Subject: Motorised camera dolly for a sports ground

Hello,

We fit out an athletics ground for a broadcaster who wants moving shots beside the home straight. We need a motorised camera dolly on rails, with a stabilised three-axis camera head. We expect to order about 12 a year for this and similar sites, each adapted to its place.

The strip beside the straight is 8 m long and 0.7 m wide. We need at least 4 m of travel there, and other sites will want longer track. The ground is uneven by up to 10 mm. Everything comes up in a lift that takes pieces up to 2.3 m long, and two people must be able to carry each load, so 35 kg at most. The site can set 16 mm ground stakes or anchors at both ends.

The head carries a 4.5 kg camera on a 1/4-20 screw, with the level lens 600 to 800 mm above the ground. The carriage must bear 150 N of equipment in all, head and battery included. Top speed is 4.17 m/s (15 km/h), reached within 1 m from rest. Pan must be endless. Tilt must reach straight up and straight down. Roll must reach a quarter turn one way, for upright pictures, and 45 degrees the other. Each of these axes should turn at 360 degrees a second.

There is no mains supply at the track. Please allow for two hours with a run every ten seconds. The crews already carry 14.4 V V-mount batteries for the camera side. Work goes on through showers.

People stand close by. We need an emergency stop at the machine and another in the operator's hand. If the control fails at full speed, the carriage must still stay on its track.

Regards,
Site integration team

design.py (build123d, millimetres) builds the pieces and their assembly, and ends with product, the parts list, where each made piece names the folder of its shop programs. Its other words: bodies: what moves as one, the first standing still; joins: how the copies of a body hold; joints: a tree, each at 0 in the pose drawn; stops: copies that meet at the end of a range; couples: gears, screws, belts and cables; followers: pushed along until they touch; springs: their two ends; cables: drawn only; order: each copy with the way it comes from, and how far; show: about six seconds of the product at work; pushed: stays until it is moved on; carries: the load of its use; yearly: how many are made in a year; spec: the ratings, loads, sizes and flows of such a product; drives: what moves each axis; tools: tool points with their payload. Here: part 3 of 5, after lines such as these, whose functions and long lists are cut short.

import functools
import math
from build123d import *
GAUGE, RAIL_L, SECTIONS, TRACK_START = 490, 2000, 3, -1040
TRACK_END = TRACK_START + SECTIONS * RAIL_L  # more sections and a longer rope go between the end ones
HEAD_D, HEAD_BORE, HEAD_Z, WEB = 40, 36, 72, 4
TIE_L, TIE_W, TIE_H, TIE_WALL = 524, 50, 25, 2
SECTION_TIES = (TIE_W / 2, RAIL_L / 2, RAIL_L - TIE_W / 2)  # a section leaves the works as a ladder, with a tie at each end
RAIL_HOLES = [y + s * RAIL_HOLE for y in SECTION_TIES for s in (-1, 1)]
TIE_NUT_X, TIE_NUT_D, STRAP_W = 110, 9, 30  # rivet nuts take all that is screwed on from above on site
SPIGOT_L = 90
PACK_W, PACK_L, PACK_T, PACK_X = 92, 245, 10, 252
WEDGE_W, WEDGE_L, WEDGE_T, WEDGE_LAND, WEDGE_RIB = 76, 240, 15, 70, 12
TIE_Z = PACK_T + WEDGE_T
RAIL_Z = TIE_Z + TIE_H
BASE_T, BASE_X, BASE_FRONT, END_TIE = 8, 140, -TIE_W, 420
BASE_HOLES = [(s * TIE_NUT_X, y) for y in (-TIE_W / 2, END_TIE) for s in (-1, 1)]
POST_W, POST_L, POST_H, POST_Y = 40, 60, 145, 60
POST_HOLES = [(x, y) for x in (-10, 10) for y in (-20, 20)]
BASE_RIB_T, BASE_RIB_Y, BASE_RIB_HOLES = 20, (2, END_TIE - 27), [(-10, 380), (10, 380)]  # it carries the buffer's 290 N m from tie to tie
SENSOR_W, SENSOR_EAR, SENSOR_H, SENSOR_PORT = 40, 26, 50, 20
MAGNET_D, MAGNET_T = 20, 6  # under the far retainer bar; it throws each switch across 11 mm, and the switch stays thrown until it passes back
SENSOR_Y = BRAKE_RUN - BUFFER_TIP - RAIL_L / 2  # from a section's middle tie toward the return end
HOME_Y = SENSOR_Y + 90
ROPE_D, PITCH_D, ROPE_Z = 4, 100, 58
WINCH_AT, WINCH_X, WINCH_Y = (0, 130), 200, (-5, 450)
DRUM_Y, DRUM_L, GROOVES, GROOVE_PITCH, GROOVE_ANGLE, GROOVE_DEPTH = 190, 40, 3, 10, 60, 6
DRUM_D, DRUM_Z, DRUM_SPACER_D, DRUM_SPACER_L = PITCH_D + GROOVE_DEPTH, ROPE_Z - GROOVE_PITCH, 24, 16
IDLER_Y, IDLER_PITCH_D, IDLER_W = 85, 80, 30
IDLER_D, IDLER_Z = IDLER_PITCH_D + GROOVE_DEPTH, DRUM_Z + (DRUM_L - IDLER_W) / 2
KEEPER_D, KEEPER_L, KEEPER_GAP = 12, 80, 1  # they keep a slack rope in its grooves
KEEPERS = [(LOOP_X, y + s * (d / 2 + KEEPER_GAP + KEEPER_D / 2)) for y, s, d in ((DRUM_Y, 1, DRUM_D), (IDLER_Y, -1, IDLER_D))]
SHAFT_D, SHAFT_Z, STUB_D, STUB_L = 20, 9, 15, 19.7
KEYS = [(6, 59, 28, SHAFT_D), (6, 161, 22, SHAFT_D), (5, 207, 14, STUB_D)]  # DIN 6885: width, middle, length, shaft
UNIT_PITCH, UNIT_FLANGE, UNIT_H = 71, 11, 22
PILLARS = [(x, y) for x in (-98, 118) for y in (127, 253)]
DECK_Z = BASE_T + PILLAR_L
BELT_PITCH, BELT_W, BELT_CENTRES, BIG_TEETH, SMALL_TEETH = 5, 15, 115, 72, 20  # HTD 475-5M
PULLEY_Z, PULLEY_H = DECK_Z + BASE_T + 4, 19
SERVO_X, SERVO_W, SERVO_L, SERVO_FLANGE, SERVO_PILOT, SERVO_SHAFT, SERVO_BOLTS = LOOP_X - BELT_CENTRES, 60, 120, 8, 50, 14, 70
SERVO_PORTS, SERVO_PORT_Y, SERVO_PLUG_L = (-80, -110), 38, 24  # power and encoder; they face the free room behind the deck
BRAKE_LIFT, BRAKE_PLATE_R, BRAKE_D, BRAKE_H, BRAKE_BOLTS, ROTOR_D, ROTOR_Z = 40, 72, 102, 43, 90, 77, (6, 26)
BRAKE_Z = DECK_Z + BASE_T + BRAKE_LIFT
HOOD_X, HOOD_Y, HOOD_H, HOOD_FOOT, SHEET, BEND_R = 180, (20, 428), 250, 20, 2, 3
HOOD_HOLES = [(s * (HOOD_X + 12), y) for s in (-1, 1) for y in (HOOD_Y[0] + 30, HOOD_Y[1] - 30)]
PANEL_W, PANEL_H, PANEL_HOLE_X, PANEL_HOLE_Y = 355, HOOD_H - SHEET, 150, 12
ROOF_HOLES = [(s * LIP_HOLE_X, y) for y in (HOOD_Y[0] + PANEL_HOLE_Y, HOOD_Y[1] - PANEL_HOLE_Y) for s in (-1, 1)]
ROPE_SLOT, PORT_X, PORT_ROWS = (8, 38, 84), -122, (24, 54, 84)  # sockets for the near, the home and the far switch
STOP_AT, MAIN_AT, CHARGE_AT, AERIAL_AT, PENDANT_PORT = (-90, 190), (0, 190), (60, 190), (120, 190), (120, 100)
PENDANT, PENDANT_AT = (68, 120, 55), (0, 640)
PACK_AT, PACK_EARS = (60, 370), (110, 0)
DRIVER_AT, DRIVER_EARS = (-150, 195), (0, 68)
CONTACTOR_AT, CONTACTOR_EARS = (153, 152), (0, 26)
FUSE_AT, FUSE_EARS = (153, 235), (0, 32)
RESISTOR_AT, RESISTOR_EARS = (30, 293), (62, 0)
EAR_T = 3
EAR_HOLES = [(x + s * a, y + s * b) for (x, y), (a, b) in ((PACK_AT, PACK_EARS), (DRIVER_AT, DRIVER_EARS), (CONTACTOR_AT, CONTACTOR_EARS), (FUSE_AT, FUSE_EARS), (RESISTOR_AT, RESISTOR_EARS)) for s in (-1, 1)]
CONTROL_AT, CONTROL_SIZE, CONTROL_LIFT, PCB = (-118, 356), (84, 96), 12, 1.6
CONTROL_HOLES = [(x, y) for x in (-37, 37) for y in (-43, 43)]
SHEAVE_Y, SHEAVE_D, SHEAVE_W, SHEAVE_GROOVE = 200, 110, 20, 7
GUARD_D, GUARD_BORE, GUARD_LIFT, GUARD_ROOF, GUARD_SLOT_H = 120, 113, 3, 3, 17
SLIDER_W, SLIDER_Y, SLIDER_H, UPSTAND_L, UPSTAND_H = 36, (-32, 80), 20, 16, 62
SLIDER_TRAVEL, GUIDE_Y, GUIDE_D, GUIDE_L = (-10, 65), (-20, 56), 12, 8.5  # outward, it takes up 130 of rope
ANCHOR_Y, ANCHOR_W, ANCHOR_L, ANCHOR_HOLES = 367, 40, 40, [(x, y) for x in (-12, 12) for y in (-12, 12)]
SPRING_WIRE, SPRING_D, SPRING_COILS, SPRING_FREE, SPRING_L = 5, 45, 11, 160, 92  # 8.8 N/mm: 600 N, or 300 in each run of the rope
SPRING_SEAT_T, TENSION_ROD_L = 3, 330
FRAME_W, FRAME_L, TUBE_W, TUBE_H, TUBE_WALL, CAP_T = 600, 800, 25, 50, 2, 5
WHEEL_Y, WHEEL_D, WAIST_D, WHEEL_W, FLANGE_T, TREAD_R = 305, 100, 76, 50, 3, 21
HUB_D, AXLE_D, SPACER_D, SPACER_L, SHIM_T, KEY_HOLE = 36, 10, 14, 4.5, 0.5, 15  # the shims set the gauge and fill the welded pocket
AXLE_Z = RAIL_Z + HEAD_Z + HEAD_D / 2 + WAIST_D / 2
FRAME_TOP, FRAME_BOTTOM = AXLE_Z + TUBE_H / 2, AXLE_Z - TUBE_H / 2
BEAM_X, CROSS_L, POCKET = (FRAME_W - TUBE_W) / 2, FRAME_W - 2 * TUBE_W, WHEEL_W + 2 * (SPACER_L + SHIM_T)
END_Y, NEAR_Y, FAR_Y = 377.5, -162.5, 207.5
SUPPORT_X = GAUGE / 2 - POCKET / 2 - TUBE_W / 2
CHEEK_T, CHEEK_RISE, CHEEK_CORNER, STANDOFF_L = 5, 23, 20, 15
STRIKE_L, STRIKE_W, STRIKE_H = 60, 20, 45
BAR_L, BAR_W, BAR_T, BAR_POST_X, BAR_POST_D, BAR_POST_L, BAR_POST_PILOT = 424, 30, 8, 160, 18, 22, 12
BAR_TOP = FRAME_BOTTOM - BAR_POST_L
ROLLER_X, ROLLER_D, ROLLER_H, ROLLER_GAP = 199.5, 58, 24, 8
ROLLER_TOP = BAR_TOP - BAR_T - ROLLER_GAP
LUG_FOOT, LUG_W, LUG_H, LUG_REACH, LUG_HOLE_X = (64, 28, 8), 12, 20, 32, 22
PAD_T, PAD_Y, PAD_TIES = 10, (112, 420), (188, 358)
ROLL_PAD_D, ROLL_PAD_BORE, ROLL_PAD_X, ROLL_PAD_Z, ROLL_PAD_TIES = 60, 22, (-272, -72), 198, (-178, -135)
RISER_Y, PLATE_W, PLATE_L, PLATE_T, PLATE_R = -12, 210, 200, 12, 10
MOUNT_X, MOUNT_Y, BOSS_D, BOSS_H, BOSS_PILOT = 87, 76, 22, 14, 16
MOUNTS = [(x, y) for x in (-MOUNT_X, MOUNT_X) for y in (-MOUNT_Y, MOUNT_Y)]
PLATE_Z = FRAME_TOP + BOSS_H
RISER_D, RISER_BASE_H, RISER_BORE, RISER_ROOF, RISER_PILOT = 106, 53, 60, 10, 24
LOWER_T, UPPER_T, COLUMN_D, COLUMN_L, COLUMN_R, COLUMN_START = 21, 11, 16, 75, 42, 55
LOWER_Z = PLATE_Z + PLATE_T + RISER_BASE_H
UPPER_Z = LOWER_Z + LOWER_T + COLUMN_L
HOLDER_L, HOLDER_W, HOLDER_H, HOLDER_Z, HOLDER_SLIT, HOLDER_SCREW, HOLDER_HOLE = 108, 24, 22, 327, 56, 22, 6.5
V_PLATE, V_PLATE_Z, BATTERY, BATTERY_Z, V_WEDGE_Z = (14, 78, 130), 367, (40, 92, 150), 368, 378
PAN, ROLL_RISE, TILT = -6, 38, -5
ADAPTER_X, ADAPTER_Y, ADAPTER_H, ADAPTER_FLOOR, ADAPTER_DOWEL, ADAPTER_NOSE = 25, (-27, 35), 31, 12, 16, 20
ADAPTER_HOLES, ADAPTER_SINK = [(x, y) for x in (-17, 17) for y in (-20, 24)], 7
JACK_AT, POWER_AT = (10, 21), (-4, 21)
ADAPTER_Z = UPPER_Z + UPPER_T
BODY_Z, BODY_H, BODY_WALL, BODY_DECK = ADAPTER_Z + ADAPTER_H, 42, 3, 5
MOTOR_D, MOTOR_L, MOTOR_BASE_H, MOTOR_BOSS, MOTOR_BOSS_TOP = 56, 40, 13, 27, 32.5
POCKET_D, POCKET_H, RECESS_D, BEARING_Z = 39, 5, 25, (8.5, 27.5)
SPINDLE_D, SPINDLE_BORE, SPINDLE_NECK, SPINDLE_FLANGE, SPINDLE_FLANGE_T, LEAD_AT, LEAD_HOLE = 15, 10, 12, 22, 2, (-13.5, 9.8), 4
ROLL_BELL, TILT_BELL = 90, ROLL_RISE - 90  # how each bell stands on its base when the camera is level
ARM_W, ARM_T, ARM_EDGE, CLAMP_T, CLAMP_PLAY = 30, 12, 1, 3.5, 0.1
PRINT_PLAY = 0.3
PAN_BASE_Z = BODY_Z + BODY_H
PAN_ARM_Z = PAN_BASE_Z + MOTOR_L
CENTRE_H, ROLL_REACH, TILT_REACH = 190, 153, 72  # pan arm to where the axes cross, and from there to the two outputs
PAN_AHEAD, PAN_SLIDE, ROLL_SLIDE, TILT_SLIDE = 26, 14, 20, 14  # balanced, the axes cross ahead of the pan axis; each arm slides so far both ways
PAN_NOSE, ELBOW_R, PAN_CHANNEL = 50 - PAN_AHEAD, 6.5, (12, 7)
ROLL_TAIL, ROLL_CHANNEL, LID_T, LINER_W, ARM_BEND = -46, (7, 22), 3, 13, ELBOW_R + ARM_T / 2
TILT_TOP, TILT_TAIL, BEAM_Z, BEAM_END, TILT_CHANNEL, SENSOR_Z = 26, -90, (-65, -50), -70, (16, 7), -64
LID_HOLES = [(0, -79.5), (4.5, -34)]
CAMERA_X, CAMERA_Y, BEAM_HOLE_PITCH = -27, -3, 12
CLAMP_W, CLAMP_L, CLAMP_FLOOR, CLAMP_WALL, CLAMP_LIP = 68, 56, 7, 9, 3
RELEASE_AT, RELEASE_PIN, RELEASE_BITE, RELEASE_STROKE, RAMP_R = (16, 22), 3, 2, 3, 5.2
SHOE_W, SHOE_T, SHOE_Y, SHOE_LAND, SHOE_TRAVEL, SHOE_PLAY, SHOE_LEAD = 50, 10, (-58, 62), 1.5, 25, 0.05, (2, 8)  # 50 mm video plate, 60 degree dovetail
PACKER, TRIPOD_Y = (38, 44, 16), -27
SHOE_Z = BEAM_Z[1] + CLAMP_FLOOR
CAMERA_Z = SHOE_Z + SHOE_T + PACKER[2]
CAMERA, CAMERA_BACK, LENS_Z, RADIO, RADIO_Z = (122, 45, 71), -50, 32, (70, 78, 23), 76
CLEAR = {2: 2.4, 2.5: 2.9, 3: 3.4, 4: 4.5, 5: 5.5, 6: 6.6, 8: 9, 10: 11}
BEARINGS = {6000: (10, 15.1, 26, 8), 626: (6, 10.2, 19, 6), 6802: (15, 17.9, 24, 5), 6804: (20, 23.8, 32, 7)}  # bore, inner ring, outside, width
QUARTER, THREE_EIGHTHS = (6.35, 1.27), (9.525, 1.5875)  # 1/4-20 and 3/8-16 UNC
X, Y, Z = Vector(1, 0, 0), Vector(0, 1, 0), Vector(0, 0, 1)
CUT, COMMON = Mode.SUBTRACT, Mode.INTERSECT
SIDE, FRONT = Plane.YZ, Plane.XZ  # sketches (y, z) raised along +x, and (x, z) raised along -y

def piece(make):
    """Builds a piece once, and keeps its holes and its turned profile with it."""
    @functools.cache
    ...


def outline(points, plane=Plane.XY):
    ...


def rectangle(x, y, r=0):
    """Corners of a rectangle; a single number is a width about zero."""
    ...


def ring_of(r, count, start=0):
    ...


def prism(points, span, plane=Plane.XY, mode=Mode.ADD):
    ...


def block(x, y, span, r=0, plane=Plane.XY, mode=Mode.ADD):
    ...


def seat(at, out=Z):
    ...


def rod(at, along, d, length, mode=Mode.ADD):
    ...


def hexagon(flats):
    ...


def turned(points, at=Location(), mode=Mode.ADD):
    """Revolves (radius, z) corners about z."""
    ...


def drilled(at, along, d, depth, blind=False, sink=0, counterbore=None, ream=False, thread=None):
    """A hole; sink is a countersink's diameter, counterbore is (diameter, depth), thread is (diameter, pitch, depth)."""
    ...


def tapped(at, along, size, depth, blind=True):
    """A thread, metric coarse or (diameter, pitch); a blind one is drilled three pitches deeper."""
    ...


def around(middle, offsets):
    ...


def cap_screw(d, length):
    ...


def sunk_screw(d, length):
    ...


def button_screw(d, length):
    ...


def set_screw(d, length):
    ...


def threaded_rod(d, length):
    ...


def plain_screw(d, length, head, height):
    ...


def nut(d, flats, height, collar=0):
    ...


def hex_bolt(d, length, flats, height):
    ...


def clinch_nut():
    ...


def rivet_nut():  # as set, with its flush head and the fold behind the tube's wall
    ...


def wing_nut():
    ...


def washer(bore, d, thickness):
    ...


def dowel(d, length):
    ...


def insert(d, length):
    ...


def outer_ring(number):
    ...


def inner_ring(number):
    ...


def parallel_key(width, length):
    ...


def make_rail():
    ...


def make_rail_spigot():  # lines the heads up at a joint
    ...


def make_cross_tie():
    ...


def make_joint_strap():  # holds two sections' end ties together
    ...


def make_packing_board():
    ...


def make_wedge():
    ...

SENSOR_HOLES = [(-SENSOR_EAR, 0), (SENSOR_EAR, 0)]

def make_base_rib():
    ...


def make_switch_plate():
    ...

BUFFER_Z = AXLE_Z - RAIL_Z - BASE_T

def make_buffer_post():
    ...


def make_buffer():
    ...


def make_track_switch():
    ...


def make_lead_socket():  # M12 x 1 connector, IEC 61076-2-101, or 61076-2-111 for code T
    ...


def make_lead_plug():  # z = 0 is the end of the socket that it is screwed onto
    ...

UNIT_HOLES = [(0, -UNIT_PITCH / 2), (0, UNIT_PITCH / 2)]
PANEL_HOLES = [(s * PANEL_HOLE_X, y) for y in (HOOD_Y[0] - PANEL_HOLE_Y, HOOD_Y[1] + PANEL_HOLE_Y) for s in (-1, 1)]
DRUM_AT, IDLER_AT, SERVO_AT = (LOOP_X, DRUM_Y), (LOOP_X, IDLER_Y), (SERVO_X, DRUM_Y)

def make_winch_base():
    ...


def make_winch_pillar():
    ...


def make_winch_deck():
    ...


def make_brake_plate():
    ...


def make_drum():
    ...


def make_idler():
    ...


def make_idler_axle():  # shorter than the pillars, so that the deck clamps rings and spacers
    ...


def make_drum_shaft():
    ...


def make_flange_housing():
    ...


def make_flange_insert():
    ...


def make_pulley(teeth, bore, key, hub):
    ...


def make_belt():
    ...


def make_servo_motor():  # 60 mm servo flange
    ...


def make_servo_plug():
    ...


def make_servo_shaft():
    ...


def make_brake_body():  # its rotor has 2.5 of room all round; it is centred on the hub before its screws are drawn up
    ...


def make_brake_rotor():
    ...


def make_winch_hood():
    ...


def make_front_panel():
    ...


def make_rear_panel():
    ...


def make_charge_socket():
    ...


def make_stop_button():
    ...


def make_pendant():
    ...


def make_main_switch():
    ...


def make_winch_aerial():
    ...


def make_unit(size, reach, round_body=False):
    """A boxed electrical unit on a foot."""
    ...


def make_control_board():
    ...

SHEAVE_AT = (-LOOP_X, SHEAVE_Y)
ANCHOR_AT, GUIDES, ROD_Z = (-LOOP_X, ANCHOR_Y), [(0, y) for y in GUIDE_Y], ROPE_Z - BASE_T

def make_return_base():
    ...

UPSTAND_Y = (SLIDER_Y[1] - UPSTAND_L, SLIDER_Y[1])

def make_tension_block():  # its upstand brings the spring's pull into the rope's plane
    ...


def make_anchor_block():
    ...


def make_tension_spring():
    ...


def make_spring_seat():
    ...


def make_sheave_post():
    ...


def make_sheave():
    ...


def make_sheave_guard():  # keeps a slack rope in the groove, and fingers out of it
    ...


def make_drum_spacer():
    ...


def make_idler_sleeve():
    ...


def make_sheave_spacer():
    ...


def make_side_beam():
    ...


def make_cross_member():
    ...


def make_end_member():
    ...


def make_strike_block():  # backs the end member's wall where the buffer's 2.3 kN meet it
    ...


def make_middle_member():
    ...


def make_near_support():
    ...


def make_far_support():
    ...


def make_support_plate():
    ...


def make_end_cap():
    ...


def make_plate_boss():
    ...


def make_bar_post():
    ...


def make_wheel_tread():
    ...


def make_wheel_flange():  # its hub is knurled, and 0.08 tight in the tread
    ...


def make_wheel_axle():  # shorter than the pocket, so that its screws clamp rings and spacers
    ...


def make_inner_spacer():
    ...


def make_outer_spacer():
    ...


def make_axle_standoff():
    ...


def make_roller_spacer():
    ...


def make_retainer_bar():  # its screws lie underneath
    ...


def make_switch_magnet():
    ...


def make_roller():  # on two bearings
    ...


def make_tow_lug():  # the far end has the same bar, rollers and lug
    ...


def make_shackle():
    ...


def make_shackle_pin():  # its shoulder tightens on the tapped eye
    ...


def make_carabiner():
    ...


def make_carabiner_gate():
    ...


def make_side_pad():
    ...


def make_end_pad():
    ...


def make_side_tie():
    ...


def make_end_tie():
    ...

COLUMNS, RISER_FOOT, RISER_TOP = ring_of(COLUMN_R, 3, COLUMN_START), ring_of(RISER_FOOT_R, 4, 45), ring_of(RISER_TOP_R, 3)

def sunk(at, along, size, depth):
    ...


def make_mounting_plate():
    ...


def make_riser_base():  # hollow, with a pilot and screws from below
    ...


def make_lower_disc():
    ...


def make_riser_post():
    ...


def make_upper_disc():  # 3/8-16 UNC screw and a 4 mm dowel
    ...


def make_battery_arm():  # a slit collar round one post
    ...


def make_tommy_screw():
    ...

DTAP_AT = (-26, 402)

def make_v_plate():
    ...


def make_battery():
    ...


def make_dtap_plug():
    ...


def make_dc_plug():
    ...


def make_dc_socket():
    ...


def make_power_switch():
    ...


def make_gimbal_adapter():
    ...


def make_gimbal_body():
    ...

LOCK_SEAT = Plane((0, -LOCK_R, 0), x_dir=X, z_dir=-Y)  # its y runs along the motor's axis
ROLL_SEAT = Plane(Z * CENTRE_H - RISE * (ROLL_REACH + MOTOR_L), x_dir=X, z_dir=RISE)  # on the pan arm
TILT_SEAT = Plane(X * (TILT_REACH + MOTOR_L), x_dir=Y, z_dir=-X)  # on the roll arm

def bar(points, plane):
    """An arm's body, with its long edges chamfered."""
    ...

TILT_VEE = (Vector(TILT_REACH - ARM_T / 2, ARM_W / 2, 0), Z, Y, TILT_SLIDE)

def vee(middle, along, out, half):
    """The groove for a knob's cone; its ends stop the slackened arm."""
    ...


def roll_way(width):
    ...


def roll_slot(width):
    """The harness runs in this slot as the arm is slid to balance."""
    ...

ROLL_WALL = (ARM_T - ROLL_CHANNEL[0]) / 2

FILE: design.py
@piece
def make_roll_lid():  # a rubber strip, 0.6 wider than its channel
    width = ROLL_CHANNEL[0] + 0.6
    with BuildPart() as p:
        prism(roll_way(width), (ARM_W / 2 - LID_T, ARM_W / 2), FRONT)
    return p.part


@piece
def make_cable_liner():
    with BuildPart() as p:
        prism(roll_slot(LINER_W - PRINT_PLAY), (0, ROLL_WALL))
        prism(roll_slot(SPINDLE_BORE), (0, ROLL_WALL), mode=CUT)
    return p.part


def tilt_profile():
    inner, (low, high) = TILT_REACH - ARM_T, BEAM_Z
    return [(TILT_REACH, TILT_TOP, 3), (inner, TILT_TOP, 3), (inner, high, 8), (BEAM_END, high, 3), (BEAM_END, low, 6), (inner, low, ELBOW_R), (inner, TILT_TAIL, 4), (TILT_REACH, TILT_TAIL, 4)]


TILT_WAY, PORT_Z, SENSOR_PLUG = (TILT_TAIL + 6, TILT_SLIDE + SPINDLE_BORE / 2), -42, TILT_REACH - 4.2


@piece
def make_tilt_arm():
    width, depth = TILT_CHANNEL
    with BuildPart() as p:
        bar(tilt_profile(), FRONT)
        vee(*TILT_VEE)
        block(width, TILT_WAY, (TILT_REACH - depth, TILT_REACH), 4.5, SIDE, CUT)  # for the harness and the inertial sensor
        drilled((SENSOR_PLUG, ARM_W / 2, PORT_Z), -Y, 4, ARM_W / 2 - width / 2)
        for y, z in LID_HOLES:
            tapped((TILT_REACH - depth, y, z), -X, 2, ARM_T - depth, blind=False)
        for k in (-1, 0, 1):
            drilled((CAMERA_X + k * BEAM_HOLE_PITCH, 0, BEAM_Z[0]), Z, CLEAR[5], BEAM_Z[1] - BEAM_Z[0])
    return p.part


@piece
def make_tilt_lid():
    half, low, top, depth = TILT_CHANNEL[0] / 2 - PRINT_PLAY, TILT_WAY[0] + PRINT_PLAY, -MOTOR_D / 2 - 0.5, TILT_CHANNEL[1]
    with BuildPart() as p:
        prism([(-half, low, 4.2), (half, low, 4.2), (half, top), (-half, top)], (TILT_REACH - 1.5, TILT_REACH), SIDE)
        for y, z in LID_HOLES:
            rod((TILT_REACH, y, z), -X, 5.6, depth)
            sunk((TILT_REACH, y, z), -X, 2, depth)
    return p.part


@piece
def make_inertial_sensor():
    with BuildPart() as p:
        block(14, 22, (0, 1.2), 1, SIDE)
        block(5, (-7, -2), (1.2, 2.4), 0, SIDE)
        block(8, (6, 10), (1.2, 4.4), 0, SIDE)
    return p.part


SLANT = math.tan(math.radians(30))


def dovetail(play, height):
    half = SHOE_W / 2 + SHOE_LAND * SLANT + play
    return [(-half, 0), (half, 0), (half - height * SLANT, height), (height * SLANT - half, height)]


@piece
def make_plate_clamp():
    with BuildPart() as p:
        block(CLAMP_W, CLAMP_L, (-CLAMP_LIP, CLAMP_FLOOR + CLAMP_WALL), 5)
        block(CLAMP_W, ARM_W + 0.2, (-CLAMP_LIP, 0), mode=CUT)
        prism([(x, z + CLAMP_FLOOR) for x, z in dovetail(SHOE_PLAY, CLAMP_WALL)], CLAMP_L, FRONT, CUT)
        tapped((0, 0, 0), Z, 5, CLAMP_FLOOR, blind=False)
        tapped((*RELEASE_AT, -CLAMP_LIP), Z, 6, CLAMP_FLOOR + CLAMP_LIP, blind=False)
        tapped((-CLAMP_W / 2, 0, CLAMP_FLOOR + CLAMP_WALL / 2), X, 5, 13, blind=False)
    return p.part


@piece
def make_release_body():
    with BuildPart() as p:
        prism(hexagon(8), (-4, 0))
        rod((0, 0, 0), Z, 6, CLAMP_LIP + CLAMP_FLOOR - 1)
        rod((0, 0, -4), Z, RELEASE_PIN + 0.1, 20, CUT)
    return p.part


@piece
def make_release_pin():  # its spring lies in its body; the knob draws it out of the plate's slot
    top = CLAMP_LIP + CLAMP_FLOOR + RELEASE_BITE
    with BuildPart() as p:
        turned([(0, -14), (6, -14, 1.5), (6, -10, 1), (3.5, -8), (3.5, -4), (RELEASE_PIN / 2, -4), (RELEASE_PIN / 2, top, -0.4), (0, top)])
    return p.part


STOP_SLOT = [(RELEASE_AT[0] + x, RELEASE_AT[1] - CAMERA_Y + y, r) for x, y, r in rectangle(5, 2 * SHOE_TRAVEL + RELEASE_PIN, 2.5)]  # the release pin runs here
RAMPS = [(RELEASE_AT[0], y) for y in SHOE_Y]  # they press the pin down as the plate slides in


def shoe_outline():
    """The camera plate's plan, which narrows at both ends to find the clamp."""
    (rear, front), (inset, run_in) = SHOE_Y, SHOE_LEAD
    side = [(SHOE_W / 2 - inset, rear), (SHOE_W / 2, rear + run_in), (SHOE_W / 2, front - run_in), (SHOE_W / 2 - inset, front)]
    return side + [(-x, y) for x, y in side[::-1]]


@piece
def make_camera_plate():
    with BuildPart() as p:
        prism(shoe_outline(), (0, SHOE_LAND))
        extrude(outline(shoe_outline(), Plane.XY.offset(SHOE_LAND)), SHOE_T - SHOE_LAND, taper=30)
        prism(STOP_SLOT, (0, 3), mode=CUT)
        for x, y in RAMPS:
            turned([(0, 0), (RAMP_R, 0), (0, RAMP_R * SLANT)], Pos(x, y, 0), CUT)
        drilled((0, TRIPOD_Y, 0), Z, 6.6, SHOE_T, counterbore=(11, 5.5))  # 1/4-20 UNC camera screw
    return p.part


@piece
def make_camera_riser():
    with BuildPart() as p:
        block(PACKER[0], PACKER[1], (0, PACKER[2]), 5)
        drilled((0, 0, PACKER[2]), -Z, 6.6, PACKER[2])
    return p.part


@piece
def make_clamp_lever():
    with BuildPart() as p:
        turned([(0, -21), (2.5, -21, -0.5), (2.5, 0), (6.5, 0), (6.5, 7), (5, 12, 2), (0, 12)])
        prism([(0, 2), (30, 3), (44, 6, 2), (42, 12, 2), (26, 8), (0, 9)], 8, FRONT)
    return p.part


THUMB_TIP = SHOE_W / 2 + (SHOE_LAND - CLAMP_WALL / 2) * SLANT


@piece
def make_thumb_screw():  # its cone bears on the plate's flank
    with BuildPart() as p:
        turned([(0, 0), (2.5, 2.5 * SLANT), (2.5, 15), (5, 15), (5, 21), (9, 21, -1), (9, 40, 4), (0, 40)])
        with BuildSketch(Plane.XY.offset(21)):
            with PolarLocations(10, 8):
                Circle(2.2)
        extrude(amount=19, mode=CUT)
    return p.part


# ================================================================ camera
CAMERA_LEFT, CAMERA_PORTS = -50, [(-38, 24), (-38, 38)]
CAMERA_FRONT, SCREEN = CAMERA_BACK + CAMERA[1], ((-44, 30), (3, 48))
LENS_MOUNT = Pos(0, CAMERA_FRONT, LENS_Z) * Rot(-90, 0, 0)
RADIO_X, RADIO_PORTS = 11, [(-1, -30, 12), (-1, -10, 12), (1, -28, 12)]


def bayonet(play, mode, frame=Location(), turn=0, span=(-5, -3)):
    """The three lugs of the lens mount."""
    for angle in (30, 150, 270):
        block((20, 24.5 + play), 10 + 2 * play, span, 0, Plane(frame * Rot(0, 0, angle + turn)), mode)


def socket(at, out):
    block(3, 7, (-6, 0), 0.8, Plane(at, x_dir=Z, z_dir=out), CUT)


@piece
def make_camera():
    width, _, height = CAMERA
    right, back = CAMERA_LEFT + width, CAMERA_BACK + 4
    with BuildPart() as p:
        prism([(CAMERA_LEFT, back, 4), (right, back, 6), (right, CAMERA_FRONT + 20, 12), (right - 28, CAMERA_FRONT + 20, 12), (right - 30, CAMERA_FRONT, 3), (CAMERA_LEFT, CAMERA_FRONT, 6)], (0, height - 3))
        fillet(p.faces().sort_by(Axis.Z)[-1].edges(), 2.5)
        block((-47, 34), (0.5, 51), (-back, -CAMERA_BACK), 2, FRONT)
        block(*SCREEN, (-CAMERA_BACK - 1, -CAMERA_BACK), 0, FRONT, CUT)
        block((-48, -22), (53, 67), (-back, -back + 7), 4, FRONT)  # viewfinder
        block((-42, -28), (56, 65), (-back + 5, -back + 7), 2, FRONT, CUT)
        for x, z, d in ((54, 25, 20), (46, 42, 6), (58, 42, 6), (46, 8, 6), (60, 8, 6), (44, 58, 7), (8, 58, 6)):  # control wheel and buttons
            rod((x, back, z), -Y, d, 1.5)
        rod((54, back, 25), -Y, 7, 2.5)
        for x, y in ((38, -28), (60, -34), (57, 2)):  # dials
            rod((x, y, height - 4), Z, 17, 7)
        block(24, (-42, -20), (height - 4, height + 3))  # accessory shoe
        block(18.6, (-42, -22), (height - 1, height + 1), mode=CUT)
        block(12.6, (-42, -22), (height - 1, height + 3), mode=CUT)
        rod((0, CAMERA_FRONT, LENS_Z), -Y, 46, 5, CUT)
        rod((0, CAMERA_FRONT - 3, LENS_Z), -Y, 50.6, 2, CUT)
        bayonet(0.2, CUT, LENS_MOUNT, 60, (-5, 0))
        for y, z in CAMERA_PORTS:
            socket((CAMERA_LEFT, y, z), -X)
        tapped((0, TRIPOD_Y, 0), Z, QUARTER, 6.5)
    return p.part


@piece
def make_camera_screen():
    with BuildPart() as p:
        block(*SCREEN, (-CAMERA_BACK - 1, -CAMERA_BACK), 0, FRONT)
    return p.part


@piece
def make_lens():  # with its hood it passes the roll motor's cap, so that tilt keeps its whole range
    with BuildPart() as p:
        turned([(0, -5), (23, -5), (23, 0), (31, 0), (31, 8), (37, 16), (37, 24), (38.5, 24), (38.5, 44), (37, 44), (37, 56), (39.5, 56), (39.5, 80), (38, 80), (38, 94), (42, 96), (48, 126), (46, 126), (40, 100), (34, 100), (20, 103), (0, 104)])
        bayonet(0, Mode.ADD)
        for s in (-1, 1):  # the hood's petals
            rod((s * 30, 0, 150), s * X, 70, 25, CUT)
    return p.part


@piece
def make_transmitter():
    width, length, height = RADIO
    left, shoe = RADIO_X - width / 2, CAMERA[2] - RADIO_Z
    with BuildPart() as p:
        block((left, left + width), (CAMERA_BACK, CAMERA_BACK + length), (0, height), 4)
        chamfer(p.faces().sort_by(Axis.Z)[-1].edges(), 1.5)
        for k in range(6):  # vents
            block((RADIO_X - 8 + 6 * k, RADIO_X - 5 + 6 * k), (10, 19), (-CAMERA_BACK - 1.5, -CAMERA_BACK), 0, FRONT, CUT)
        for y, lean in ((CAMERA_BACK + 8, 12), (CAMERA_BACK + length - 10, 9)):  # folding antennas
            blade = Plane((left - 4, y, 8), x_dir=Y, z_dir=(-math.sin(math.radians(lean)), 0, math.cos(math.radians(lean))))
            rod((left + 1, y, 8), -X, 12, 10)
            block(7, 13, (0, 76), 3, blade)
        block(18.4, (-40, -22), (shoe - 1, shoe + 1))
        rod((0, -31, shoe), Z, 12, -shoe)
        rod((0, -31, shoe + 3), Z, 26, -shoe - 3)
        for s, y, z in RADIO_PORTS:
            socket((RADIO_X + s * width / 2, y, z), s * X)
    return p.part


PLUG_L = 30


@piece
def make_signal_plug():
    with BuildPart() as p:
        block(3.06, 7.06, (-5.8, 0), 0.8)
        block(8, 12, (0, 18), 2)
        turned([(0, 18), (3.2, 18), (2.2, PLUG_L), (0, PLUG_L)])
    return p.part


# ================================================================ where things stand
SECTION_Y = range(TRACK_START, TRACK_END, RAIL_L)
TIES = [*[start + y for start in SECTION_Y for y in SECTION_TIES], TRACK_END + END_TIE, TRACK_START - END_TIE]
PACKS = [*SECTION_Y[1:], *[y for y in TIES if all(abs(y - joint) > TIE_W for joint in SECTION_Y[1:])]]  # the two ties of a joint share their wedges
RAILS = [(s * GAUGE / 2, y) for y in SECTION_Y for s in (-1, 1)]
STRAPS = [Pos(s * TIE_NUT_X, y, RAIL_Z) for y in SECTION_Y[1:] for s in (-1, 1)]
FAR, NEAR = Pos(0, TRACK_END, RAIL_Z), Pos(0, TRACK_START, RAIL_Z) * Rot(0, 0, 180)
ENDS, WINCH = [FAR, NEAR], FAR * Pos(*WINCH_AT)
POSTS = [e * Pos(0, POST_Y) for e in ENDS]
FAR_TIE, NEAR_TIE = SECTION_Y[-1] + SECTION_TIES[1], SECTION_Y[1] + SECTION_TIES[1]
SENSORS = [Pos(-TIE_NUT_X, y, RAIL_Z + BASE_T) * Rot(0, 0, 90) for y in (FAR_TIE - SENSOR_Y, NEAR_TIE - SENSOR_Y, FAR_TIE - HOME_Y)]
DRUM, IDLER, SERVO, SHEAVE, ANCHOR = WINCH * Pos(*DRUM_AT), WINCH * Pos(*IDLER_AT), WINCH * Pos(*SERVO_AT, DECK_Z), NEAR * Pos(*SHEAVE_AT), NEAR * Pos(*ANCHOR_AT, BASE_T)
SPRING = ANCHOR * seat((0, ANCHOR_L / 2 + SPRING_SEAT_T, ROD_Z), Y)
UNITS = [DRUM * Pos(0, 0, BASE_T), DRUM * Pos(0, 0, DECK_Z) * Rot(180, 0, 0)]
FRONT_PANEL, REAR_PANEL = WINCH * Pos(0, HOOD_Y[0], BASE_T), WINCH * Pos(0, HOOD_Y[1], BASE_T) * Rot(0, 0, 180)
WHEELS = [Pos(s * GAUGE / 2, y, AXLE_Z) * Rot(0, -s * 90, 0) for y in (-WHEEL_Y, WHEEL_Y) for s in (-1, 1)]  # z points inward
BARS = [Pos(0, -END_Y, BAR_TOP), Pos(0, END_Y, BAR_TOP) * Rot(0, 0, 180)]
MAGNET = BARS[1] * seat((TIE_NUT_X, 0, -BAR_T), -Z)
ROLLERS = [b * Pos(s * ROLLER_X, 0, ROLLER_TOP - BAR_TOP) for b in BARS for s in (-1, 1)]
SHACKLES = [b * Pos(0, -LUG_REACH, LUG_H / 2) for b in BARS]
CARABINERS = [s * Pos(0, -23.9, 0) for s in SHACKLES]
RISER = Pos(0, RISER_Y, 0)
ADAPTER, BODY = RISER * Pos(0, 0, ADAPTER_Z), RISER * Pos(0, 0, BODY_Z)
HOLDER = RISER * Pos(*COLUMNS[1], HOLDER_Z - HOLDER_H / 2)
V_MOUNT = RISER * Pos(*COLUMNS[1]) * Pos(-HOLDER_L - V_PLATE[0], 0, 0)
PAN_ARM = RISER * Pos(0, 0, PAN_ARM_Z) * Rot(0, 0, PAN) * Pos(0, PAN_AHEAD, 0)
CENTRE = PAN_ARM * Pos(0, 0, CENTRE_H)
ROLL_ARM, TILT_ARM = CENTRE * Rot(ROLL_RISE - 90, 0, 0), CENTRE * Rot(TILT, 0, 0)
MOTORS = [RISER * Pos(0, 0, PAN_BASE_Z), PAN_ARM * ROLL_SEAT.location, ROLL_ARM * TILT_SEAT.location]
BELLS = [MOTORS[0] * Rot(0, 0, PAN + 180), MOTORS[1] * Rot(0, 0, ROLL_BELL), TILT_ARM * TILT_SEAT.location]
LOCKS = [m * LOCK_SEAT.location for m in MOTORS]
PLATE_CLAMP, SHOE, CAMERA_AT = [TILT_ARM * Pos(CAMERA_X, y, z) for y, z in ((0, BEAM_Z[1]), (CAMERA_Y, SHOE_Z), (CAMERA_Y, CAMERA_Z))]
RELEASE = PLATE_CLAMP * Pos(*RELEASE_AT, -CLAMP_LIP)
RADIO_AT = CAMERA_AT * Pos(0, 0, RADIO_Z)
PLUGS = [CAMERA_AT * Plane((CAMERA_LEFT, y, z), x_dir=Z, z_dir=-X).location for y, z in CAMERA_PORTS] + [RADIO_AT * Plane((RADIO_X + s * RADIO[0] / 2, y, z), x_dir=Z, z_dir=s * X).location for s, y, z in RADIO_PORTS]
DOWN = Rot(180, 0, 0)


def on(frame, points, z=0, turn=Location()):
    return [frame * Pos(x, y, z) * turn for x, y in points]


def on_panel(at):
    return REAR_PANEL * seat((at[0], 0, at[1]), -Y)


def bearings(frames, levels):
    return [f * Pos(0, 0, z) for f in frames for z in levels]


WHEEL_BEARINGS = bearings(WHEELS, (-WHEEL_W / 2, WHEEL_W / 2 - 8))
ROLLER_BEARINGS = bearings(ROLLERS, (-6, -12 - ROLLER_GAP))
SHEAVE_BEARINGS = bearings([SHEAVE], (ROPE_Z - SHEAVE_W / 2, ROPE_Z + SHEAVE_W / 2 - 8))
MOTOR_BEARINGS = bearings(MOTORS, BEARING_Z)
IDLER_BEARINGS = bearings([IDLER], (IDLER_Z, IDLER_Z + IDLER_W - BEARINGS[6804][3]))

AXLE_ENDS = [w * DOWN * Pos(0, 0, POCKET / 2 + TUBE_WALL) for w in WHEELS] + [w * Pos(0, 0, POCKET / 2 + TUBE_WALL) for w in WHEELS[1:]] + [WHEELS[0] * Pos(0, 0, POCKET / 2 + STANDOFF_L + CHEEK_T)]
SERVO_HOLES = ring_of(SERVO_BOLTS / 2, 4, 45)
PORTS = [FRONT_PANEL * seat((PORT_X, 0, z), -Y) for z in PORT_ROWS] + [on_panel(PENDANT_PORT)]
LEAD_PLUGS = [q * Pos(0, 0, 12) for q in PORTS] + [s * seat((0, SENSOR_W / 2 + 12, SENSOR_PORT), Y) for s in SENSORS]
PENDANT_PLACE = Pos(0, 0, -RAIL_Z) * WINCH * Pos(*PENDANT_AT) * Rot(0, 0, -90)
GUARD = SHEAVE * Pos(0, 0, ROPE_Z + SHEAVE_W / 2 + GUARD_LIFT)
ACROSS = Rot(0, 0, 90)

# Screws and nuts without a locking insert are set with medium threadlocker, but for those that are worked by hand
if __name__ == "__main__":
    assembly = Compound(children=[
        *[Pos(s * PACK_X, y - WEDGE_LAND / 2, 0) * make_packing_board() for y in PACKS for s in (-1, 1)],  # Packing board
        *[Pos(s * PACK_X, y - WEDGE_LAND / 2, PACK_T) * make_wedge() for y in PACKS for s in (-1, 1)],  # Levelling wedge
        *[Pos(0, y, TIE_Z) * make_cross_tie() for y in TIES],  # Cross tie
        *[Pos(s * TIE_NUT_X, y, RAIL_Z) * rivet_nut() for y in TIES for s in (-1, 1)],  # Rivet nut
        *[Pos(x, y, RAIL_Z) * make_rail() for x, y in RAILS],  # Rail
        *[seat((x, y - SPIGOT_L / 2, RAIL_Z + HEAD_Z), Y) * make_rail_spigot() for x, y in RAILS[2:]],  # Rail spigot
        *[Pos(x, y + h, RAIL_Z - TIE_WALL) * DOWN * cap_screw(5, 8) for x, y in RAILS for h in RAIL_HOLES],  # Rail screw
        *[q * make_joint_strap() for q in STRAPS],  # Joint strap
        *[q * Pos(0, s * TIE_W / 2, BASE_T) * cap_screw(6, 20) for q in STRAPS for s in (-1, 1)],  # Strap screw
        *[Pos(0, y, RAIL_Z) * make_switch_plate() for y in (FAR_TIE, NEAR_TIE)],  # Switch plate
        *[Pos(s * TIE_NUT_X, y, RAIL_Z + BASE_T) * cap_screw(6, 20) for y in (FAR_TIE, NEAR_TIE) for s in (-1, 1)],  # Switch plate screw
        FAR * make_winch_base(),  # Winch base-1
        NEAR * make_return_base(),  # Return base-1
        *[q * cap_screw(6, 20) for e in ENDS for q in on(e, BASE_HOLES, BASE_T)],  # Base screw
        *[e * Pos(0, 0, -BASE_RIB_T) * make_base_rib() for e in ENDS],  # Base rib
        *[q * cap_screw(6, 30) for e in ENDS for q in on(e, BASE_RIB_HOLES, -BASE_RIB_T, DOWN)],  # Rib screw
        *[e * Pos(0, 0, BASE_T) * make_buffer_post() for e in POSTS],  # Buffer post
        *[q * cap_screw(8, 45) for e in POSTS for q in on(e, POST_HOLES, -BASE_RIB_T, DOWN)],  # Buffer post screw
        *[e * seat((0, -POST_L / 2, BASE_T + BUFFER_Z), -Y) * make_buffer() for e in POSTS],  # Buffer
        SENSORS[0] * make_track_switch(),  # Far switch-1
        SENSORS[1] * make_track_switch(),  # Near switch-1
        SENSORS[2] * make_track_switch(),  # Home switch-1
        *[q * cap_screw(5, 16) for e in SENSORS for q in on(e, SENSOR_HOLES, 8)],  # Switch screw
        *[q * make_winch_pillar() for q in on(WINCH, PILLARS, BASE_T)],  # Winch pillar
        *[q * cap_screw(8, 25) for q in on(WINCH, PILLARS + [IDLER_AT], 0, DOWN) + on(WINCH, PILLARS + [IDLER_AT], DECK_Z + BASE_T)],  # Pillar screw
        WINCH * Pos(0, 0, DECK_Z) * make_winch_deck(),  # Winch deck-1
        *[u * make_flange_housing() for u in UNITS],  # Flange housing
        *[u * make_flange_insert() for u in UNITS],  # Flange insert
        *[u * seat((SHAFT_D / 2 + 6, 0, UNIT_H - 1), X) * set_screw(4, 6) for u in UNITS],  # Flange set screw
        *[q * cap_screw(8, 20) for u in UNITS for q in on(u, UNIT_HOLES, UNIT_FLANGE)],  # Flange screw
        DRUM * Pos(0, 0, SHAFT_Z) * make_drum_shaft(),  # Drum shaft-1
        DRUM * Pos(KEYS[0][3] / 2 - 3.5, 0, SHAFT_Z + KEYS[0][1]) * parallel_key(6, KEYS[0][2]),  # Drum key-1
        DRUM * Pos(KEYS[1][3] / 2 - 3.5, 0, SHAFT_Z + KEYS[1][1]) * parallel_key(6, KEYS[1][2]),  # Pulley key-1
        DRUM * Pos(KEYS[2][3] / 2 - 3, 0, SHAFT_Z + KEYS[2][1]) * parallel_key(5, KEYS[2][2]),  # Brake key-1
        DRUM * Pos(0, 0, DRUM_Z) * make_drum(),  # Drum-1
        *[DRUM * Pos(0, 0, DRUM_Z + z) * make_drum_spacer() for z in (-DRUM_SPACER_L, DRUM_L, DRUM_L + DRUM_SPACER_L)],  # Drum spacer
        IDLER * Pos(0, 0, BASE_T) * make_idler_axle(),  # Idler axle-1
        IDLER * Pos(0, 0, IDLER_Z) * make_idler(),  # Idler-1
        *[b * outer_ring(6804) for b in IDLER_BEARINGS],  # Idler bearing
        *[b * inner_ring(6804) for b in IDLER_BEARINGS],  # Idler bearing ring
        IDLER * Pos(0, 0, IDLER_Z + BEARINGS[6804][3]) * make_drum_spacer(),  # Drum spacer-4
        IDLER * Pos(0, 0, IDLER_Z + IDLER_W) * make_idler_sleeve(),  # Idler sleeve-1
        *[q * washer(6.4, KEEPER_D, KEEPER_L) for q in on(WINCH, KEEPERS, BASE_T)],  # Rope keeper
        *[q * cap_screw(6, 90) for q in on(WINCH, KEEPERS, BASE_T + KEEPER_L)],  # Keeper screw
        DRUM * Pos(0, 0, PULLEY_Z) * make_pulley(BIG_TEETH, SHAFT_D, 6, 10),  # Drum pulley-1
        DRUM * seat((0, SHAFT_D / 2 + 10, PULLEY_Z + PULLEY_H + 5), Y) * set_screw(4, 10),  # Drum pulley screw-1
        SERVO * make_servo_motor(),  # Servo motor-1
        SERVO * make_servo_shaft(),  # Servo shaft-1
        *[SERVO * Plane((0, SERVO_PORT_Y, z), x_dir=X, z_dir=Y).location * make_servo_plug() for z in SERVO_PORTS],  # Servo plug
        *[q * washer(5.3, 10, 1) for q in on(SERVO, SERVO_HOLES, BASE_T)],  # Servo washer
        *[q * hex_bolt(5, 25, 8, 3.5) for q in on(SERVO, SERVO_HOLES, BASE_T + 1)],  # Servo screw
        *[q * nut(5, 8, 4.7, 1.5) for q in on(SERVO, SERVO_HOLES, -SERVO_FLANGE, DOWN)],  # Servo nut
        WINCH * Pos(*SERVO_AT, PULLEY_Z) * make_pulley(SMALL_TEETH, SERVO_SHAFT, 5, 0),  # Motor pulley-1
        WINCH * Pos(*SERVO_AT) * seat((0, SERVO_SHAFT / 2 + 5, PULLEY_Z + PULLEY_H / 2), Y) * set_screw(4, 5),  # Motor pulley screw-1
        DRUM * Pos(0, 0, PULLEY_Z + 2) * make_belt(),  # Belt-1
        *[q * washer(5.3, 10, BRAKE_LIFT) for q in on(DRUM, ring_of(BRAKE_PLATE_R, 3), DECK_Z + BASE_T)],  # Brake spacer
        DRUM * Pos(0, 0, BRAKE_Z) * make_brake_plate(),  # Brake plate-1
        *[q * cap_screw(5, 55) for q in on(DRUM, ring_of(BRAKE_PLATE_R, 3), BRAKE_Z + BASE_T)],  # Brake plate screw
        DRUM * Pos(0, 0, BRAKE_Z + BASE_T) * make_brake_body(),  # Brake-1
        DRUM * Pos(0, 0, BRAKE_Z + BASE_T) * make_brake_rotor(),  # Brake rotor-1
        *[q * cap_screw(5, 50) for q in on(DRUM, ring_of(BRAKE_BOLTS / 2, 3, 60), BRAKE_Z + BASE_T + BRAKE_H)],  # Brake screw
        DRUM * Pos(0, 0, BRAKE_Z + BASE_T + ROTOR_Z[1]) * washer(5.3, 20, 2),  # Hub washer-1
        DRUM * Pos(0, 0, BRAKE_Z + BASE_T + ROTOR_Z[1] + 2) * cap_screw(5, 12),  # Hub screw-1
        WINCH * Pos(*PACK_AT, BASE_T) * make_unit((200, 90, 110), PACK_EARS),  # Winch battery-1
        WINCH * Pos(*DRIVER_AT, BASE_T) * make_unit((35, 120, 80), DRIVER_EARS),  # Servo driver-1
        WINCH * Pos(*CONTACTOR_AT, BASE_T) * make_unit((36, 36.2, 55), CONTACTOR_EARS, True),  # Contactor-1
        WINCH * Pos(*FUSE_AT, BASE_T) * make_unit((20, 50, 22), FUSE_EARS),  # Fuse holder-1
        WINCH * Pos(*RESISTOR_AT, BASE_T) * make_unit((110, 26, 16), RESISTOR_EARS),  # Braking resistor-1
        *[q * cap_screw(4, 10) for q in on(WINCH, EAR_HOLES, BASE_T + EAR_T)],  # Unit screw
        *[q * washer(3.2, 6, CONTROL_LIFT) for q in on(WINCH, around(CONTROL_AT, CONTROL_HOLES), BASE_T)],  # Board spacer
        WINCH * Pos(*CONTROL_AT, BASE_T + CONTROL_LIFT) * make_control_board(),  # Control board-1
        *[q * cap_screw(3, 20) for q in on(WINCH, around(CONTROL_AT, CONTROL_HOLES), BASE_T + CONTROL_LIFT + PCB)],  # Control board screw
        FRONT_PANEL * make_front_panel(),  # Front panel-1
        PORTS[0] * make_lead_socket(),  # Near socket-1
        PORTS[1] * make_lead_socket(),  # Home socket-1
        PORTS[2] * make_lead_socket(),  # Far socket-1
        PORTS[3] * make_lead_socket(),  # Pendant socket-1
        *[q * Pos(0, 0, -SHEET - 3) * nut(12, 15, 3) for q in PORTS],  # Lead socket nut
        *[LEAD_PLUGS[k] * make_lead_plug() for k in (0, 5)],  # Near plug
        *[LEAD_PLUGS[k] * make_lead_plug() for k in (1, 6)],  # Home plug
        *[LEAD_PLUGS[k] * make_lead_plug() for k in (2, 4)],  # Far plug
        LEAD_PLUGS[3] * make_lead_plug(),  # Pendant plug-1
        PENDANT_PLACE * make_pendant(),  # Pendant-1
        REAR_PANEL * make_rear_panel(),  # Rear panel-1
        on_panel(STOP_AT) * make_stop_button(),  # Stop button-1
        on_panel(MAIN_AT) * make_main_switch(),  # Main switch-1
        *[on_panel(at) * Pos(0, 0, -SHEET - 5) * nut(22, 27, 5) for at in (STOP_AT, MAIN_AT)],  # Panel nut
        on_panel(CHARGE_AT) * make_charge_socket(),  # Charge socket-1
        on_panel(CHARGE_AT) * Pos(0, 0, -SHEET - 3) * nut(16, 19, 3),  # Socket nut-1
        *[q * clinch_nut() for q in on(WINCH, ROOF_HOLES, BASE_T + PANEL_H - SHEET, DOWN)],  # Clinch nut
        on_panel(AERIAL_AT) * Rot(0, 0, 90) * make_winch_aerial(),  # Winch aerial-1
        on_panel(AERIAL_AT) * Pos(0, 0, -SHEET - 3.2) * nut(6, 10, 3.2),  # Aerial nut-1
        WINCH * Pos(0, 0, BASE_T) * make_winch_hood(),  # Winch hood-1
        *[q * button_screw(4, 8) for q in on(WINCH, PANEL_HOLES + HOOD_HOLES, BASE_T + SHEET) + on(WINCH, ROOF_HOLES, BASE_T + HOOD_H)],  # Hood screw
        SHEAVE * Pos(0, 0, BASE_T) * make_tension_block(),  # Tension block-1
        *[q * washer(6.4, GUIDE_D, GUIDE_L) for q in on(SHEAVE, GUIDES, BASE_T, DOWN)],  # Guide bush
        *[q * washer(6.4, 18, 1.6) for q in on(SHEAVE, GUIDES, BASE_T - GUIDE_L, DOWN)],  # Tension block washer
        *[q * cap_screw(6, 20) for q in on(SHEAVE, GUIDES, BASE_T - GUIDE_L - 1.6, DOWN)],  # Tension block screw
        ANCHOR * make_anchor_block(),  # Anchor block-1
        *[q * cap_screw(6, 20) for q in on(ANCHOR, ANCHOR_HOLES, -BASE_T, DOWN)],  # Anchor screw
        SHEAVE * seat((0, UPSTAND_Y[0], ROPE_Z), -Y) * threaded_rod(8, TENSION_ROD_L),  # Tension screw-1
        *[q * make_spring_seat() for q in (SPRING * Pos(0, 0, -SPRING_SEAT_T), SPRING * Pos(0, 0, SPRING_L + SPRING_SEAT_T) * DOWN)],  # Spring seat
        SPRING * make_tension_spring(),  # Tension spring-1
        SPRING * Pos(0, 0, SPRING_L + SPRING_SEAT_T) * wing_nut(),  # Tension nut-1
        SHEAVE * Pos(0, 0, BASE_T + SLIDER_H) * make_sheave_post(),  # Sheave post-1
        SHEAVE * Pos(0, 0, BASE_T + 9) * DOWN * cap_screw(8, 20),  # Sheave post screw-1
        SHEAVE * Pos(0, 0, ROPE_Z) * make_sheave(),  # Sheave-1
        *[b * outer_ring(6000) for b in SHEAVE_BEARINGS],  # Sheave bearing
        *[b * inner_ring(6000) for b in SHEAVE_BEARINGS],  # Sheave bearing ring
        SHEAVE * Pos(0, 0, ROPE_Z - SHEAVE_W / 2 + 8) * make_sheave_spacer(),  # Sheave spacer-1
        SHEAVE * Pos(0, 0, ROPE_Z + SHEAVE_W / 2) * washer(6.4, SPACER_D, GUARD_LIFT),  # Sheave washer-1
        GUARD * make_sheave_guard(),  # Sheave guard-1
        GUARD * Pos(0, 0, GUARD_ROOF) * cap_screw(6, 20),  # Sheave screw-1
        *[Pos(s * BEAM_X, 0, AXLE_Z) * Rot(0, 0, 90 + 90 * s) * make_side_beam() for s in (-1, 1)],  # Side beam
        *[Pos(0, s * END_Y, AXLE_Z) * ACROSS * make_end_member() for s in (-1, 1)],  # End member
        *[Pos(0, s * (END_Y + TUBE_W / 2 - TUBE_WALL - STRIKE_W / 2), AXLE_Z) * make_strike_block() for s in (-1, 1)],  # Strike block
        *[Pos(0, y, AXLE_Z) * ACROSS * make_cross_member() for y in (NEAR_Y, FAR_Y)],  # Cross member
        *[Pos(0, RISER_Y + s * MOUNT_Y, AXLE_Z) * ACROSS * make_middle_member() for s in (-1, 1)],  # Middle member
        Pos(SUPPORT_X, -WHEEL_Y, AXLE_Z) * make_near_support(),  # Near support-1
        *[Pos(s * SUPPORT_X, WHEEL_Y, AXLE_Z) * Rot(0, 90 - 90 * s, 0) * make_far_support() for s in (-1, 1)],  # Far support
        Pos(STANDOFF_L + POCKET / 2 - GAUGE / 2, 0, AXLE_Z) * make_support_plate(),  # Support plate-1
        *[q * make_plate_boss() for q in on(RISER, MOUNTS, FRAME_TOP)],  # Plate boss
        *[b * Pos(s * BAR_POST_X, 0, 0) * make_bar_post() for b in BARS for s in (-1, 1)],  # Bar post
        *[Rot(0, 0, a) * Pos(s * BEAM_X, CAP_T - FRAME_L / 2, AXLE_Z) * make_end_cap() for a in (0, 180) for s in (-1, 1)],  # End cap
        *[w * make_wheel_tread() for w in WHEELS],  # Wheel tread
        *[w * turn * make_wheel_flange() for w in WHEELS for turn in (DOWN, Location())],  # Wheel flange
        *[b * outer_ring(6000) for b in WHEEL_BEARINGS],  # Wheel bearing
        *[b * inner_ring(6000) for b in WHEEL_BEARINGS],  # Wheel bearing ring
        *[w * Pos(0, 0, 8 - WHEEL_W / 2) * make_inner_spacer() for w in WHEELS],  # Inner spacer
        *[w * Pos(0, 0, z) * washer(10.1, SPACER_D, SHIM_T) for w in WHEELS for z in (-WHEEL_W / 2 - SHIM_T, WHEEL_W / 2)],  # Wheel shim
        *[w * Pos(0, 0, z) * make_outer_spacer() for w in WHEELS for z in (-POCKET / 2, WHEEL_W / 2 + SHIM_T)],  # Outer spacer
        *[w * make_wheel_axle() for w in WHEELS],  # Wheel axle
        WHEELS[0] * Pos(0, 0, POCKET / 2) * make_axle_standoff(),  # Axle standoff-1
        *[a * washer(6.4, 12, 1.6) for a in AXLE_ENDS],  # Axle washer
        *[a * Pos(0, 0, 1.6) * cap_screw(6, 16) for a in AXLE_ENDS[:-1]],  # Axle screw
        AXLE_ENDS[-1] * Pos(0, 0, 1.6) * cap_screw(6, 35),  # Long axle screw-1
        *[b * Pos(0, 0, -BAR_T) * make_retainer_bar() for b in BARS],  # Retainer bar
        *[b * Pos(s * BAR_POST_X, 0, -BAR_T) * DOWN * cap_screw(8, 20) for b in BARS for s in (-1, 1)],  # Bar screw
        MAGNET * make_switch_magnet(),  # Switch magnet-1
        MAGNET * Pos(0, 0, MAGNET_T) * sunk_screw(3, 10),  # Magnet screw-1
        *[r * make_roller() for r in ROLLERS],  # Roller
        *[b * outer_ring(626) for b in ROLLER_BEARINGS],  # Roller bearing
        *[b * inner_ring(626) for b in ROLLER_BEARINGS],  # Roller bearing ring
        *[r * Pos(0, 0, z) * make_roller_spacer() for r in ROLLERS for z in (0, -6 - ROLLER_GAP)],  # Roller spacer
        *[r * Pos(0, 0, -12 - ROLLER_GAP) * DOWN * cap_screw(6, 45) for r in ROLLERS],  # Roller screw
        *[r * Pos(0, 0, ROLLER_GAP + BAR_T) * nut(6, 10, 5.2, 1.8) for r in ROLLERS],  # Roller nut
        *[b * make_tow_lug() for b in BARS],  # Tow lug
        *[b * Pos(s * LUG_HOLE_X, 0, -BAR_T) * DOWN * cap_screw(6, 16) for b in BARS for s in (-1, 1)],  # Lug screw
        *[s * make_shackle() for s in SHACKLES],  # Shackle
        *[s * seat((-14.7, 0, 0), -X) * make_shackle_pin() for s in SHACKLES],  # Shackle pin
        *[c * make_carabiner() for c in CARABINERS],  # Carabiner
        *[c * make_carabiner_gate() for c in CARABINERS],  # Carabiner gate
        Pos(-FRAME_W / 2, 0, 0) * make_side_pad(),  # Side pad-1
        *[Pos(-FRAME_W / 2, y, 0) * make_side_tie() for y in PAD_TIES],  # Side tie
        Pos(0, END_Y + TUBE_W / 2 + ROLL_PAD_D / 2, ROLL_PAD_Z) * make_end_pad(),  # End pad-1
        *[Pos(x, END_Y - TUBE_W / 2, 0) * make_end_tie() for x in ROLL_PAD_TIES],  # End tie
        RISER * Pos(0, 0, PLATE_Z) * make_mounting_plate(),  # Mounting plate-1
        *[q * sunk_screw(10, 30) for q in on(RISER, MOUNTS, PLATE_Z + PLATE_T)],  # Plate screw
        RISER * Pos(0, 0, PLATE_Z + PLATE_T) * make_riser_base(),  # Riser base-1
        *[q * cap_screw(6, 25) for q in on(RISER, RISER_FOOT, PLATE_Z, DOWN)],  # Riser foot screw
        RISER * Pos(0, 0, LOWER_Z) * make_lower_disc(),  # Lower disc-1
        *[q * cap_screw(6, 20) for q in on(RISER, RISER_TOP, LOWER_Z - RISER_ROOF, DOWN)],  # Lower disc screw
        *[q * make_riser_post() for q in on(RISER, COLUMNS, LOWER_Z + LOWER_T)],  # Riser post
        *[q * cap_screw(6, 25) for q in on(RISER, COLUMNS, LOWER_Z + 7, DOWN)],  # Post screw
        RISER * Pos(0, 0, UPPER_Z) * make_upper_disc(),  # Upper disc-1
        *[q * sunk_screw(6, 25) for q in on(RISER, COLUMNS, ADAPTER_Z)],  # Upper disc screw
        HOLDER * make_battery_arm(),  # Battery arm-1
        HOLDER * Pos(-HOLDER_SCREW, -HOLDER_W / 2, HOLDER_H / 2) * Rot(90, 0, 0) * make_tommy_screw(),  # Tommy screw-1
        V_MOUNT * make_v_plate(),  # V plate-1
        *[V_MOUNT * seat((7, y, HOLDER_Z), -X) * cap_screw(4, 16) for y in (-HOLDER_HOLE, HOLDER_HOLE)],  # V plate screw
        V_MOUNT * make_battery(),  # Battery-1
        V_MOUNT * Pos(V_PLATE[0], *DTAP_AT) * make_dtap_plug(),  # Battery plug-1
        ADAPTER * make_gimbal_adapter(),  # Gimbal adapter-1
        ADAPTER * Pos(0, ADAPTER_DOWEL, -6) * dowel(4, 12),  # Adapter dowel-1
        ADAPTER * Pos(0, 0, -UPPER_T) * DOWN * plain_screw(THREE_EIGHTHS[0], 22, 14.3, 9.5),  # Adapter screw-1
        ADAPTER * seat((-ADAPTER_X, *JACK_AT), -X) * make_dc_socket(),  # Supply socket-1
        ADAPTER * seat((-ADAPTER_X - 2, *JACK_AT), -X) * make_dc_plug(),  # Supply plug-1
        ADAPTER * seat((-ADAPTER_X, *POWER_AT), -X) * make_power_switch(),  # Power switch-1
        BODY * make_gimbal_body(),  # Gimbal body-1
        *[q * insert(4, 6) for q in on(BODY, ADAPTER_HOLES, 0, DOWN)],  # Body insert
